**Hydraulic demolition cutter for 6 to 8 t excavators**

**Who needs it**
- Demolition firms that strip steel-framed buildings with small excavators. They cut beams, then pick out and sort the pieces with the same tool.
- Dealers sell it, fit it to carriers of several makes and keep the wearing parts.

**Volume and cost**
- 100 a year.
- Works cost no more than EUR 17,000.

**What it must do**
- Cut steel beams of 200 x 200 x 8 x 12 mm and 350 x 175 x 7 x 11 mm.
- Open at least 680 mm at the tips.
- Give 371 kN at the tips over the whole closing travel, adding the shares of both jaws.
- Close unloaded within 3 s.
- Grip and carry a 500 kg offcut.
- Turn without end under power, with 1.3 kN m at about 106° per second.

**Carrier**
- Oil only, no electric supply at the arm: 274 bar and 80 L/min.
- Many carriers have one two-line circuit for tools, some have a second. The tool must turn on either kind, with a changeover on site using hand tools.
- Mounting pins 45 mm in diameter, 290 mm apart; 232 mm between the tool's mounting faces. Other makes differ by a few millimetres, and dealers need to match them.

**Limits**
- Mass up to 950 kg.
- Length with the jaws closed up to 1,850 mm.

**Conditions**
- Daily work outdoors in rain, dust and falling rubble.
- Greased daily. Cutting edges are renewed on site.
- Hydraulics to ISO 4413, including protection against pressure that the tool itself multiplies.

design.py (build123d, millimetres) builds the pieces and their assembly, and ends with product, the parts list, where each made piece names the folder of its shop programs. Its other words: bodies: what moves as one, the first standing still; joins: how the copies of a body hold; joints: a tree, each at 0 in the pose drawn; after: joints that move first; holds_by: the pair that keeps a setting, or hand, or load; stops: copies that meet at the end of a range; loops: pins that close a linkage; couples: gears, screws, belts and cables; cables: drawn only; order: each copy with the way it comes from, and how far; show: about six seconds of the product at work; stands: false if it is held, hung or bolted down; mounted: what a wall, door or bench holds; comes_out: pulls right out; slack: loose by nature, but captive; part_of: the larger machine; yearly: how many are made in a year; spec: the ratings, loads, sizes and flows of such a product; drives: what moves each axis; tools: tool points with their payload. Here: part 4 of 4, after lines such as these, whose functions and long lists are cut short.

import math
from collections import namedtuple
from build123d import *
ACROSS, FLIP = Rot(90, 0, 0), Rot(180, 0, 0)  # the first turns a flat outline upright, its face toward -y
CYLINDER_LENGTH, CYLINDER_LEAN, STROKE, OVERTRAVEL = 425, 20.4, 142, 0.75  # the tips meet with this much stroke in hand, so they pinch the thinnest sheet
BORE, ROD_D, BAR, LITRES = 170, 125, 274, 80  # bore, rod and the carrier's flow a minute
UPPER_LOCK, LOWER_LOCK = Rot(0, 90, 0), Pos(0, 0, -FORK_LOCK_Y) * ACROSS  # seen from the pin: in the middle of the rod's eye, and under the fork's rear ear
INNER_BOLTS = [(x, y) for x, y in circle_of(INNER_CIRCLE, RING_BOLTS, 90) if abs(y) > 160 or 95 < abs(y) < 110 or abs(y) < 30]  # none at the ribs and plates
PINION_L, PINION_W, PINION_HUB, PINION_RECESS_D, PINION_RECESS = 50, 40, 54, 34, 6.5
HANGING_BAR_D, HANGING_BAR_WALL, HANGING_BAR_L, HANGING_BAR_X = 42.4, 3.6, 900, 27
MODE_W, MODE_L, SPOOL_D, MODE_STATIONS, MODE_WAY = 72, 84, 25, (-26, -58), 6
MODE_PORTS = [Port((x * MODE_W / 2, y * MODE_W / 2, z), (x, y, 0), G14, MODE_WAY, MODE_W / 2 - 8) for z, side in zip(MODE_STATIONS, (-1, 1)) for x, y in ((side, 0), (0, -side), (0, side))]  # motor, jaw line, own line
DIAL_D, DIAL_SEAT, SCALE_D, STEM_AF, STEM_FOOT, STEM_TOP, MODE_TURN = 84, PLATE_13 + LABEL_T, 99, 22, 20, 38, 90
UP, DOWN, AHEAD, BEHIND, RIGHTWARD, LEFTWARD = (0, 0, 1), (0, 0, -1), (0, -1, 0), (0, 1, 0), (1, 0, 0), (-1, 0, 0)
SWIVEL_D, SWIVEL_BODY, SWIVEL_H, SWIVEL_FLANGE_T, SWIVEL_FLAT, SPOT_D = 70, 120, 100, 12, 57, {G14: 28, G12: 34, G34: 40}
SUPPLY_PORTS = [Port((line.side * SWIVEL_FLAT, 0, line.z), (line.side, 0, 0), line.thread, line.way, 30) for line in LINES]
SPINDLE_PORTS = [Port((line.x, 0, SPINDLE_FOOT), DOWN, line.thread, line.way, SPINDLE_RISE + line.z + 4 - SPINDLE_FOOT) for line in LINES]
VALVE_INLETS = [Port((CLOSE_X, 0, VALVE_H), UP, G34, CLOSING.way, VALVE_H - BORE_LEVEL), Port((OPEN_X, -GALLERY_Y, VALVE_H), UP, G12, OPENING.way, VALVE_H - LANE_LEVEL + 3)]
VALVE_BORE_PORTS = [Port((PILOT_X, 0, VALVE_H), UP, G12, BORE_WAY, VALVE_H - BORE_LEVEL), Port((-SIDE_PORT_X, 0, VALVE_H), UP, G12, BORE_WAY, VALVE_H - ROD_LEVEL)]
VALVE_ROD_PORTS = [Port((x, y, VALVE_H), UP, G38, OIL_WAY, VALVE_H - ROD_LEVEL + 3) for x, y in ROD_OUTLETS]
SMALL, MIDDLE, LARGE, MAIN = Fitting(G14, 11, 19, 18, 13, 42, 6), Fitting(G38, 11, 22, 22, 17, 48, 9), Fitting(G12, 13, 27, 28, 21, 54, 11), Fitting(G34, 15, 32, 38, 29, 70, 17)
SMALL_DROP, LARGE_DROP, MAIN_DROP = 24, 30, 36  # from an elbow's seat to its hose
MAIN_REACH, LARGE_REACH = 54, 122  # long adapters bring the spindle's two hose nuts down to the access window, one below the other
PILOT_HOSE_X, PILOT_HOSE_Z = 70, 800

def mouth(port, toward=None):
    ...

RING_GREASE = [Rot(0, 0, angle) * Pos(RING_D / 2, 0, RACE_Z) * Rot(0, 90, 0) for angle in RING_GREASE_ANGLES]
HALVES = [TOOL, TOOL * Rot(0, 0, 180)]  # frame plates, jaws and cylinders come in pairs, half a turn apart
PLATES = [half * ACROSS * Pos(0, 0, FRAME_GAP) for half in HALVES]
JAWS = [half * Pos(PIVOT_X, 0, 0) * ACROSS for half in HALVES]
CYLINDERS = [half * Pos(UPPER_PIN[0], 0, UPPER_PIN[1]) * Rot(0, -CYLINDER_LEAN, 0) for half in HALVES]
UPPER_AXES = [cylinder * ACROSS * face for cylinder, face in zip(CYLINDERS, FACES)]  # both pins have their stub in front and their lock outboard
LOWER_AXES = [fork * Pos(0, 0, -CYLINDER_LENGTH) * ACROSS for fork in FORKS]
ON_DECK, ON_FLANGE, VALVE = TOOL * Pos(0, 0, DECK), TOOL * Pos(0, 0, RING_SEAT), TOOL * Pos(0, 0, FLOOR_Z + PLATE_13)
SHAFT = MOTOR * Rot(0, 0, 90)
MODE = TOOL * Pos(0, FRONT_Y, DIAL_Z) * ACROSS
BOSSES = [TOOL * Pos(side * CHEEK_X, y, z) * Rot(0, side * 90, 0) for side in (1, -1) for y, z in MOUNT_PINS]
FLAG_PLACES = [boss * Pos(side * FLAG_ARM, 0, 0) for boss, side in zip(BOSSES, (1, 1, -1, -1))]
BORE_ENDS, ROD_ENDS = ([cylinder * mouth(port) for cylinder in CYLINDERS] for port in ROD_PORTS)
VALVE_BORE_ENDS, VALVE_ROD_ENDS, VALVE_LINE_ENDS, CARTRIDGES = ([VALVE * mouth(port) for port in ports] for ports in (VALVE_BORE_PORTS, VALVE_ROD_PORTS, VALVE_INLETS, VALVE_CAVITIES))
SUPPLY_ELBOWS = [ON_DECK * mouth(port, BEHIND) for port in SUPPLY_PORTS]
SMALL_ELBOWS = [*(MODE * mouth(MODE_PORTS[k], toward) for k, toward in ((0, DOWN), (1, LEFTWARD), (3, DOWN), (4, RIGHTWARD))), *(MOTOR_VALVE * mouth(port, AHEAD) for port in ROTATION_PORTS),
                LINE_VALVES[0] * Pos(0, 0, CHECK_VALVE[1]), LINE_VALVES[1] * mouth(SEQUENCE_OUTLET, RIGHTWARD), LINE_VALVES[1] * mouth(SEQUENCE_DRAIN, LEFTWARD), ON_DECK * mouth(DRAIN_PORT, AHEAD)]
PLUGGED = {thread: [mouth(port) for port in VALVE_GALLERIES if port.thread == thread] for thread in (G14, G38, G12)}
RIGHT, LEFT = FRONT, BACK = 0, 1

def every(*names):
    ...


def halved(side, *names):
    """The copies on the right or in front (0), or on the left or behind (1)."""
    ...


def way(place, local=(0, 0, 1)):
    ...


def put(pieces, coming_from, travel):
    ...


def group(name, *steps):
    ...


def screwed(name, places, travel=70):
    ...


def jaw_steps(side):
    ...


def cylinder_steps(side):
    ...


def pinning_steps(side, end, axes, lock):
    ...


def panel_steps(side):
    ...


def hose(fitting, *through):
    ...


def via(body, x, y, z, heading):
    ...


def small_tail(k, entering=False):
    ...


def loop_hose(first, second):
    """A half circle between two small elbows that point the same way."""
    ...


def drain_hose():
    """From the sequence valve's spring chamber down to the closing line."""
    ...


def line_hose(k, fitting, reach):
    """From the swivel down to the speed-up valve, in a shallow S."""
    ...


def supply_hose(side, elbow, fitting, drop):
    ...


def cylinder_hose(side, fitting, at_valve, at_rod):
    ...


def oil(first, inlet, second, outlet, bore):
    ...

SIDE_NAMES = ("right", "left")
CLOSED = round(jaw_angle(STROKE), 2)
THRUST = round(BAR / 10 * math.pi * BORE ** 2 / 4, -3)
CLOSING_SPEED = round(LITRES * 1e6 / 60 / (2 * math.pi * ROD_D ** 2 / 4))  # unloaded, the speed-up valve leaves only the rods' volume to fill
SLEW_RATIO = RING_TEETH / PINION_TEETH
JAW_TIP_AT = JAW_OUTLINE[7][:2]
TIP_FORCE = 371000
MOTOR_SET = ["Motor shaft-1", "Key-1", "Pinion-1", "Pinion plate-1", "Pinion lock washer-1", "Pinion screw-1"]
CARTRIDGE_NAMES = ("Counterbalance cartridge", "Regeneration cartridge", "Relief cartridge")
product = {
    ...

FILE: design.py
    "stops": [
        *({"joint": f"{name} cylinder", "at": at, "between": [f"Piston-{side + 1}", f"{end}-{side + 1}"]}
          for side, name in enumerate(SIDE_NAMES) for at, end in ((0, "Barrel base"), (STROKE, "Gland"))),
        *({"joint": "mode", "at": at, "between": ["Dial-1", "Stop screw-1"]} for at in (0, MODE_TURN)),
    ],
    "loops": [{"between": [f"{name} barrel", f"{name} jaw"], "at": list(LOWER_AXES[side].position), "axis": BEHIND} for side, name in enumerate(SIDE_NAMES)],
    "couples": [{"follows": "motor", "drive": "slew", "ratio": SLEW_RATIO, "between": ["Pinion-1", "Inner race-1"]}],
    "drives": [  # there are no brakes: the counterbalance valve holds the slew, and trapped oil the jaws
        {"joint": "slew", "by": ["Motor case-1", "Motor shaft-1"], "rated": 1300, "peak": 1500, "speed": 106, "brake": True},  # 160 cm3 at 120 and 138 bar, 85% efficient, 5 to 1
        *({"joint": f"{name} cylinder", "by": [f"Rod-{side + 1}", f"Barrel tube-{side + 1}"], "rated": THRUST, "peak": THRUST, "speed": CLOSING_SPEED, "brake": True}
          for side, name in enumerate(SIDE_NAMES)),
    ],
    "tools": [{"on": f"Jaw-{side + 1}", "at": list((JAWS[side] * Pos(*JAW_TIP_AT)).position), "payload_kg": 250} for side in (RIGHT, LEFT)],  # a 500 kg offcut between the tips
    # There are no electrics: oil from the carrier is the only supply, and its pedal valve and lock lever are the controller and the stop.
    # Jaw lines, close and open, 274 bar and 80 L/min: two supply hoses > swivel > two hoses > speed-up valve > four hoses > the rod heads.
    # Closing unloaded, the rod sides' 68 L/min pass the check valve into the bore sides; at 150 bar the counterbalance valve lets them go to the opening line, for full force.
    # If that line is blocked, the relief valve holds the rod sides to 300 bar, and spills into the bore sides.
    # Automatic rotation, one way, 120 bar and 15 L/min, once the open jaws have raised the opening line 200 bar above the closing line, to which the sequence valve drains:
    # swivel > sequence valve > mode valve > rotation valve > motor > mode valve > check valve > closing line. The check valve keeps the cutting pressure off the motor.
    # In the second mode the spool turns the motor's hoses over to two ports for lines of its own, both ways; they are plugged until a carrier has them.
    "cables": [
        supply_hose(RIGHT, SUPPLY_ELBOWS[1], LARGE, LARGE_DROP), supply_hose(LEFT, SUPPLY_ELBOWS[0], MAIN, MAIN_DROP),
        hose(SMALL, small_tail(0), via("bracket", -PILOT_HOSE_X, -SWIVEL_BODY / 2, PILOT_HOSE_Z, BEHIND), small_tail(4, True)),
        hose(SMALL, small_tail(2), via("bracket", PILOT_HOSE_X, -SWIVEL_BODY / 2, PILOT_HOSE_Z, BEHIND), small_tail(5, True)),
        loop_hose(1, 7), loop_hose(3, 6), drain_hose(), line_hose(0, MAIN, MAIN_REACH), line_hose(1, LARGE, LARGE_REACH),
        *(cylinder_hose(side, *line) for side in (RIGHT, LEFT) for line in ((LARGE, VALVE_BORE_ENDS, BORE_ENDS), (MIDDLE, VALVE_ROD_ENDS, ROD_ENDS))),
    ],
    "order": [
        {"put": ["Bracket base-1"]}, put(every("Cheek"), UP, 30), put(every("Front plate", "Back plate"), UP, 380),
        put(every("Cheek fillet"), AHEAD, 520), put(every("Front fillet"), AHEAD, 10), *screwed("Cheek boss", BOSSES, 40), *screwed("Flag boss", FLAG_PLACES, 25),
        *screwed("Adapter boss", [boss * FLIP for boss in BOSSES], 50),
        put(every("Outer race", "Inner race"), DOWN, 30), put(every("Ring screw", "Ring bolt"), DOWN, 80), put(every("Ring nut"), UP, 20), *screwed("Ring nipple", RING_GREASE, 20),
        put("Gear nipple-1", UP, 20),
        group("frame", {"put": ["Frame flange-1"]}, put("Frame plate-1", DOWN, 30), put(every("Frame floor", "Frame spacer"), BEHIND, 30), put("Frame plate-2", BEHIND, 30),
              *(put(halved(side, *names), way(PLATES[side]), 70) for side in (FRONT, BACK) for names in (("Frame rib", "Lifting lug"), ("Rib fillet",))),  # the frame is now bored and painted
              *(step for side in (FRONT, BACK) for step in (
                  put(halved(side, "Frame bush", "Pad nipple"), way(PLATES[side]), 70), *(put(halved(side, name), way(PLATES[side], DOWN), 25) for name in ("Pad shim", "Wear pad")),
                  put(halved(side, "Pad screw"), way(PLATES[side], DOWN), 40))),
              group("speed valve", {"put": ["Speed valve block-1"]}, *(step for name, places in zip(("Gallery plug", "Lane plug", "Main plug"), PLUGGED.values()) for step in screwed(name, places, 20)),
                    *(put(every(name), UP, 20) for name in ("Main valve end", "Large hose end", "Valve hose end"))),
              {"put": ["@speed valve"], "path": [[0, 0, 210], [400, 0, 0]]}, put(every("Valve screw"), DOWN, 30),
              *(put(every(name), way(place), 110) for name, place in zip(CARTRIDGE_NAMES, CARTRIDGES)),
              group("spindle", {"put": ["Swivel spindle-1"]}, put("Main spindle end-1", DOWN, 20), put("Large spindle end-1", DOWN, 20)), put("@spindle", UP, 210), put(every("Spindle screw"), UP, 30)),
        put("@frame", DOWN, 180), *(put([copy for copy, (x, y) in zip(every("Flange screw"), INNER_BOLTS) if (x > 0, y > 0) == quarter], DOWN, 60)
                                       for quarter in ((0, 0), (0, 1), (1, 0), (1, 1))),
        group("swivel housing", {"put": ["Swivel housing-1"]}, *(put(copy, UP, SWIVEL_H) for copy in every("Swivel seal")),
              put("Housing O-ring-1", DOWN, 10), put("Main elbow-1", LEFTWARD, 20), put("Supply elbow-1", RIGHTWARD, 20), put("Sequence valve-1", AHEAD, 20), put("Check valve-1", AHEAD, 20),
              *screwed("Small elbow", SMALL_ELBOWS, 20)[6:]),
        put("@swivel housing", UP, 110), put(every("Housing screw"), UP, 30), put("Swivel cover-1", UP, 20), put(every("Swivel cover screw"), UP, 20),
        group("motor", {"put": ["Motor case-1", "Motor shaft-1"]}, put("Key-1", way(SHAFT, (1, 0, 0)), 10), *(put(copy, DOWN, PINION_L) for copy in MOTOR_SET[2:]),
              put("Rotation valve-1", AHEAD, 20), put(every("Rotation valve screw"), AHEAD, 40), *screwed("Small elbow", SMALL_ELBOWS, 20)[4:6]),
        put("@motor", UP, 80), put(every("Motor screw"), UP, 35),
        group("cover", {"put": ["Bracket cover-1"]}, put("Dial guard-1", AHEAD, 20), put("Guard fillet-1", AHEAD, 40)), put("@cover", AHEAD, 20),
        *(put(every(name), AHEAD, 40) for name in ("Cover washer", "Cover lock washer", "Cover bolt")),
        group("mode valve", {"put": ["Mode block-1"]}, put("Block O-ring-1", BEHIND, 20), *screwed("Line plug", [MODE * mouth(port) for port in MODE_PORTS[2::3]], 20),
              *screwed("Small elbow", SMALL_ELBOWS, 20)[:4]),
        {"put": ["@mode valve"], "path": [[0, 20, 0], [0, 0, 320]]}, put(every("Mode screw"), AHEAD, 50), put("Scale plate-1", AHEAD, 40), put(every("Scale pin", "Stop screw"), AHEAD, 40),
        group("spool", {"put": ["Mode spool-1"]}, put("Dial-1", AHEAD, 30), put("Spool O-ring-1", BEHIND, MODE_L)), put("@spool", AHEAD, 140),
        {"put": ["Spool washer-1"], "path": [[0, 10, 0], [0, 0, 260]]}, {"put": ["Spool screw-1"], "path": [[0, 20, 0], [0, 0, 260]]}, put("Lock screw-1", AHEAD, 40),
        *(step for side in (RIGHT, LEFT) for step in (
            jaw_steps(side), put(f"@jaw {side + 1}", way(HALVES[side], (1, 0, 0)), 420),
            group(f"pivot {side + 1}", {"put": halved(side, "Pivot pin")}, put(halved(side, "Pivot dowel"), BEHIND, 30)), put(f"@pivot {side + 1}", BEHIND, 260), put(halved(side, "Pivot nut"), AHEAD, 50))),
        *(put(halved(side, "Pivot screw") + every("Pivot nipple")[side::2], way(PLATES[side]), 40) for side in (FRONT, BACK)),
        *(step for side in (RIGHT, LEFT) for step in (
            cylinder_steps(side), put(f"@cylinder {side + 1}", way(CYLINDERS[side], (1, 0, 0)), 260),
            *pinning_steps(side, "Upper", UPPER_AXES, UPPER_LOCK), *pinning_steps(side, "Lower", LOWER_AXES, LOWER_LOCK))),

        *(step for side in (FRONT, BACK) for step in panel_steps(side)),  # once the hoses are tight
        group("link pin", {"put": ["Link pin-1"]}, put("Link flag-1", RIGHTWARD, 30)), put("@link pin", RIGHTWARD, 380), put("Flag washer-1", RIGHTWARD, 10), put("Flag bolt-1", RIGHTWARD, 50),
        put("Hanging bar-1", RIGHTWARD, HANGING_BAR_L), put(every("Supply hose end", "Main hose end"), DOWN, 30),
    ],
    "show": [
        {"move": {"slew": 90}, "seconds": 0.9},
        {"move": {"right cylinder": STROKE - OVERTRAVEL, "left cylinder": STROKE - OVERTRAVEL}, "seconds": 2.6},
        {"move": {"slew": 180}, "seconds": 0.9},
        {"move": {"right cylinder": 0, "left cylinder": 0}, "seconds": 2.2},
    ],
    "spec": {
        "grams": 830000,
        "work": [{"drive": f"{name} cylinder", "by": "fluid", "out": f"{name} jaw", "travel": CLOSED, "newtons": round(TIP_FORCE / 2 * math.hypot(*JAW_TIP_AT), -5), "rated": THRUST}
                 for name in SIDE_NAMES],
        "loads": [{"in": copy, "bar": BAR} for copy in every("Barrel tube", "Swivel housing", "Speed valve block")],
        "flows": [
            *(oil(ON_DECK, supply, ON_FLANGE, line, bore) for supply, line, bore in zip(SUPPLY_PORTS, SPINDLE_PORTS, (16, 10))),  # 174 and 80 L/min, at 17 m/s or less
            *(oil(VALVE, inlet, VALVE, outlet, bore) for inlet, outlets, bore in zip(VALVE_INLETS, (VALVE_BORE_PORTS, VALVE_ROD_PORTS), (11, 8)) for outlet in outlets),  # half of that each
            *({**oil(MODE, MODE_PORTS[k + 1], MODE, MODE_PORTS[k], MODE_WAY - 1), "open": {"mode": 0}, "shut": {"mode": MODE_TURN}} for k in (0, 3)),
        ],
        "mates": [["Swivel housing-1", "G3/4"], ["Swivel housing-1", "G1/2"], ["Mode block-1", "G1/4"]],
    },
}
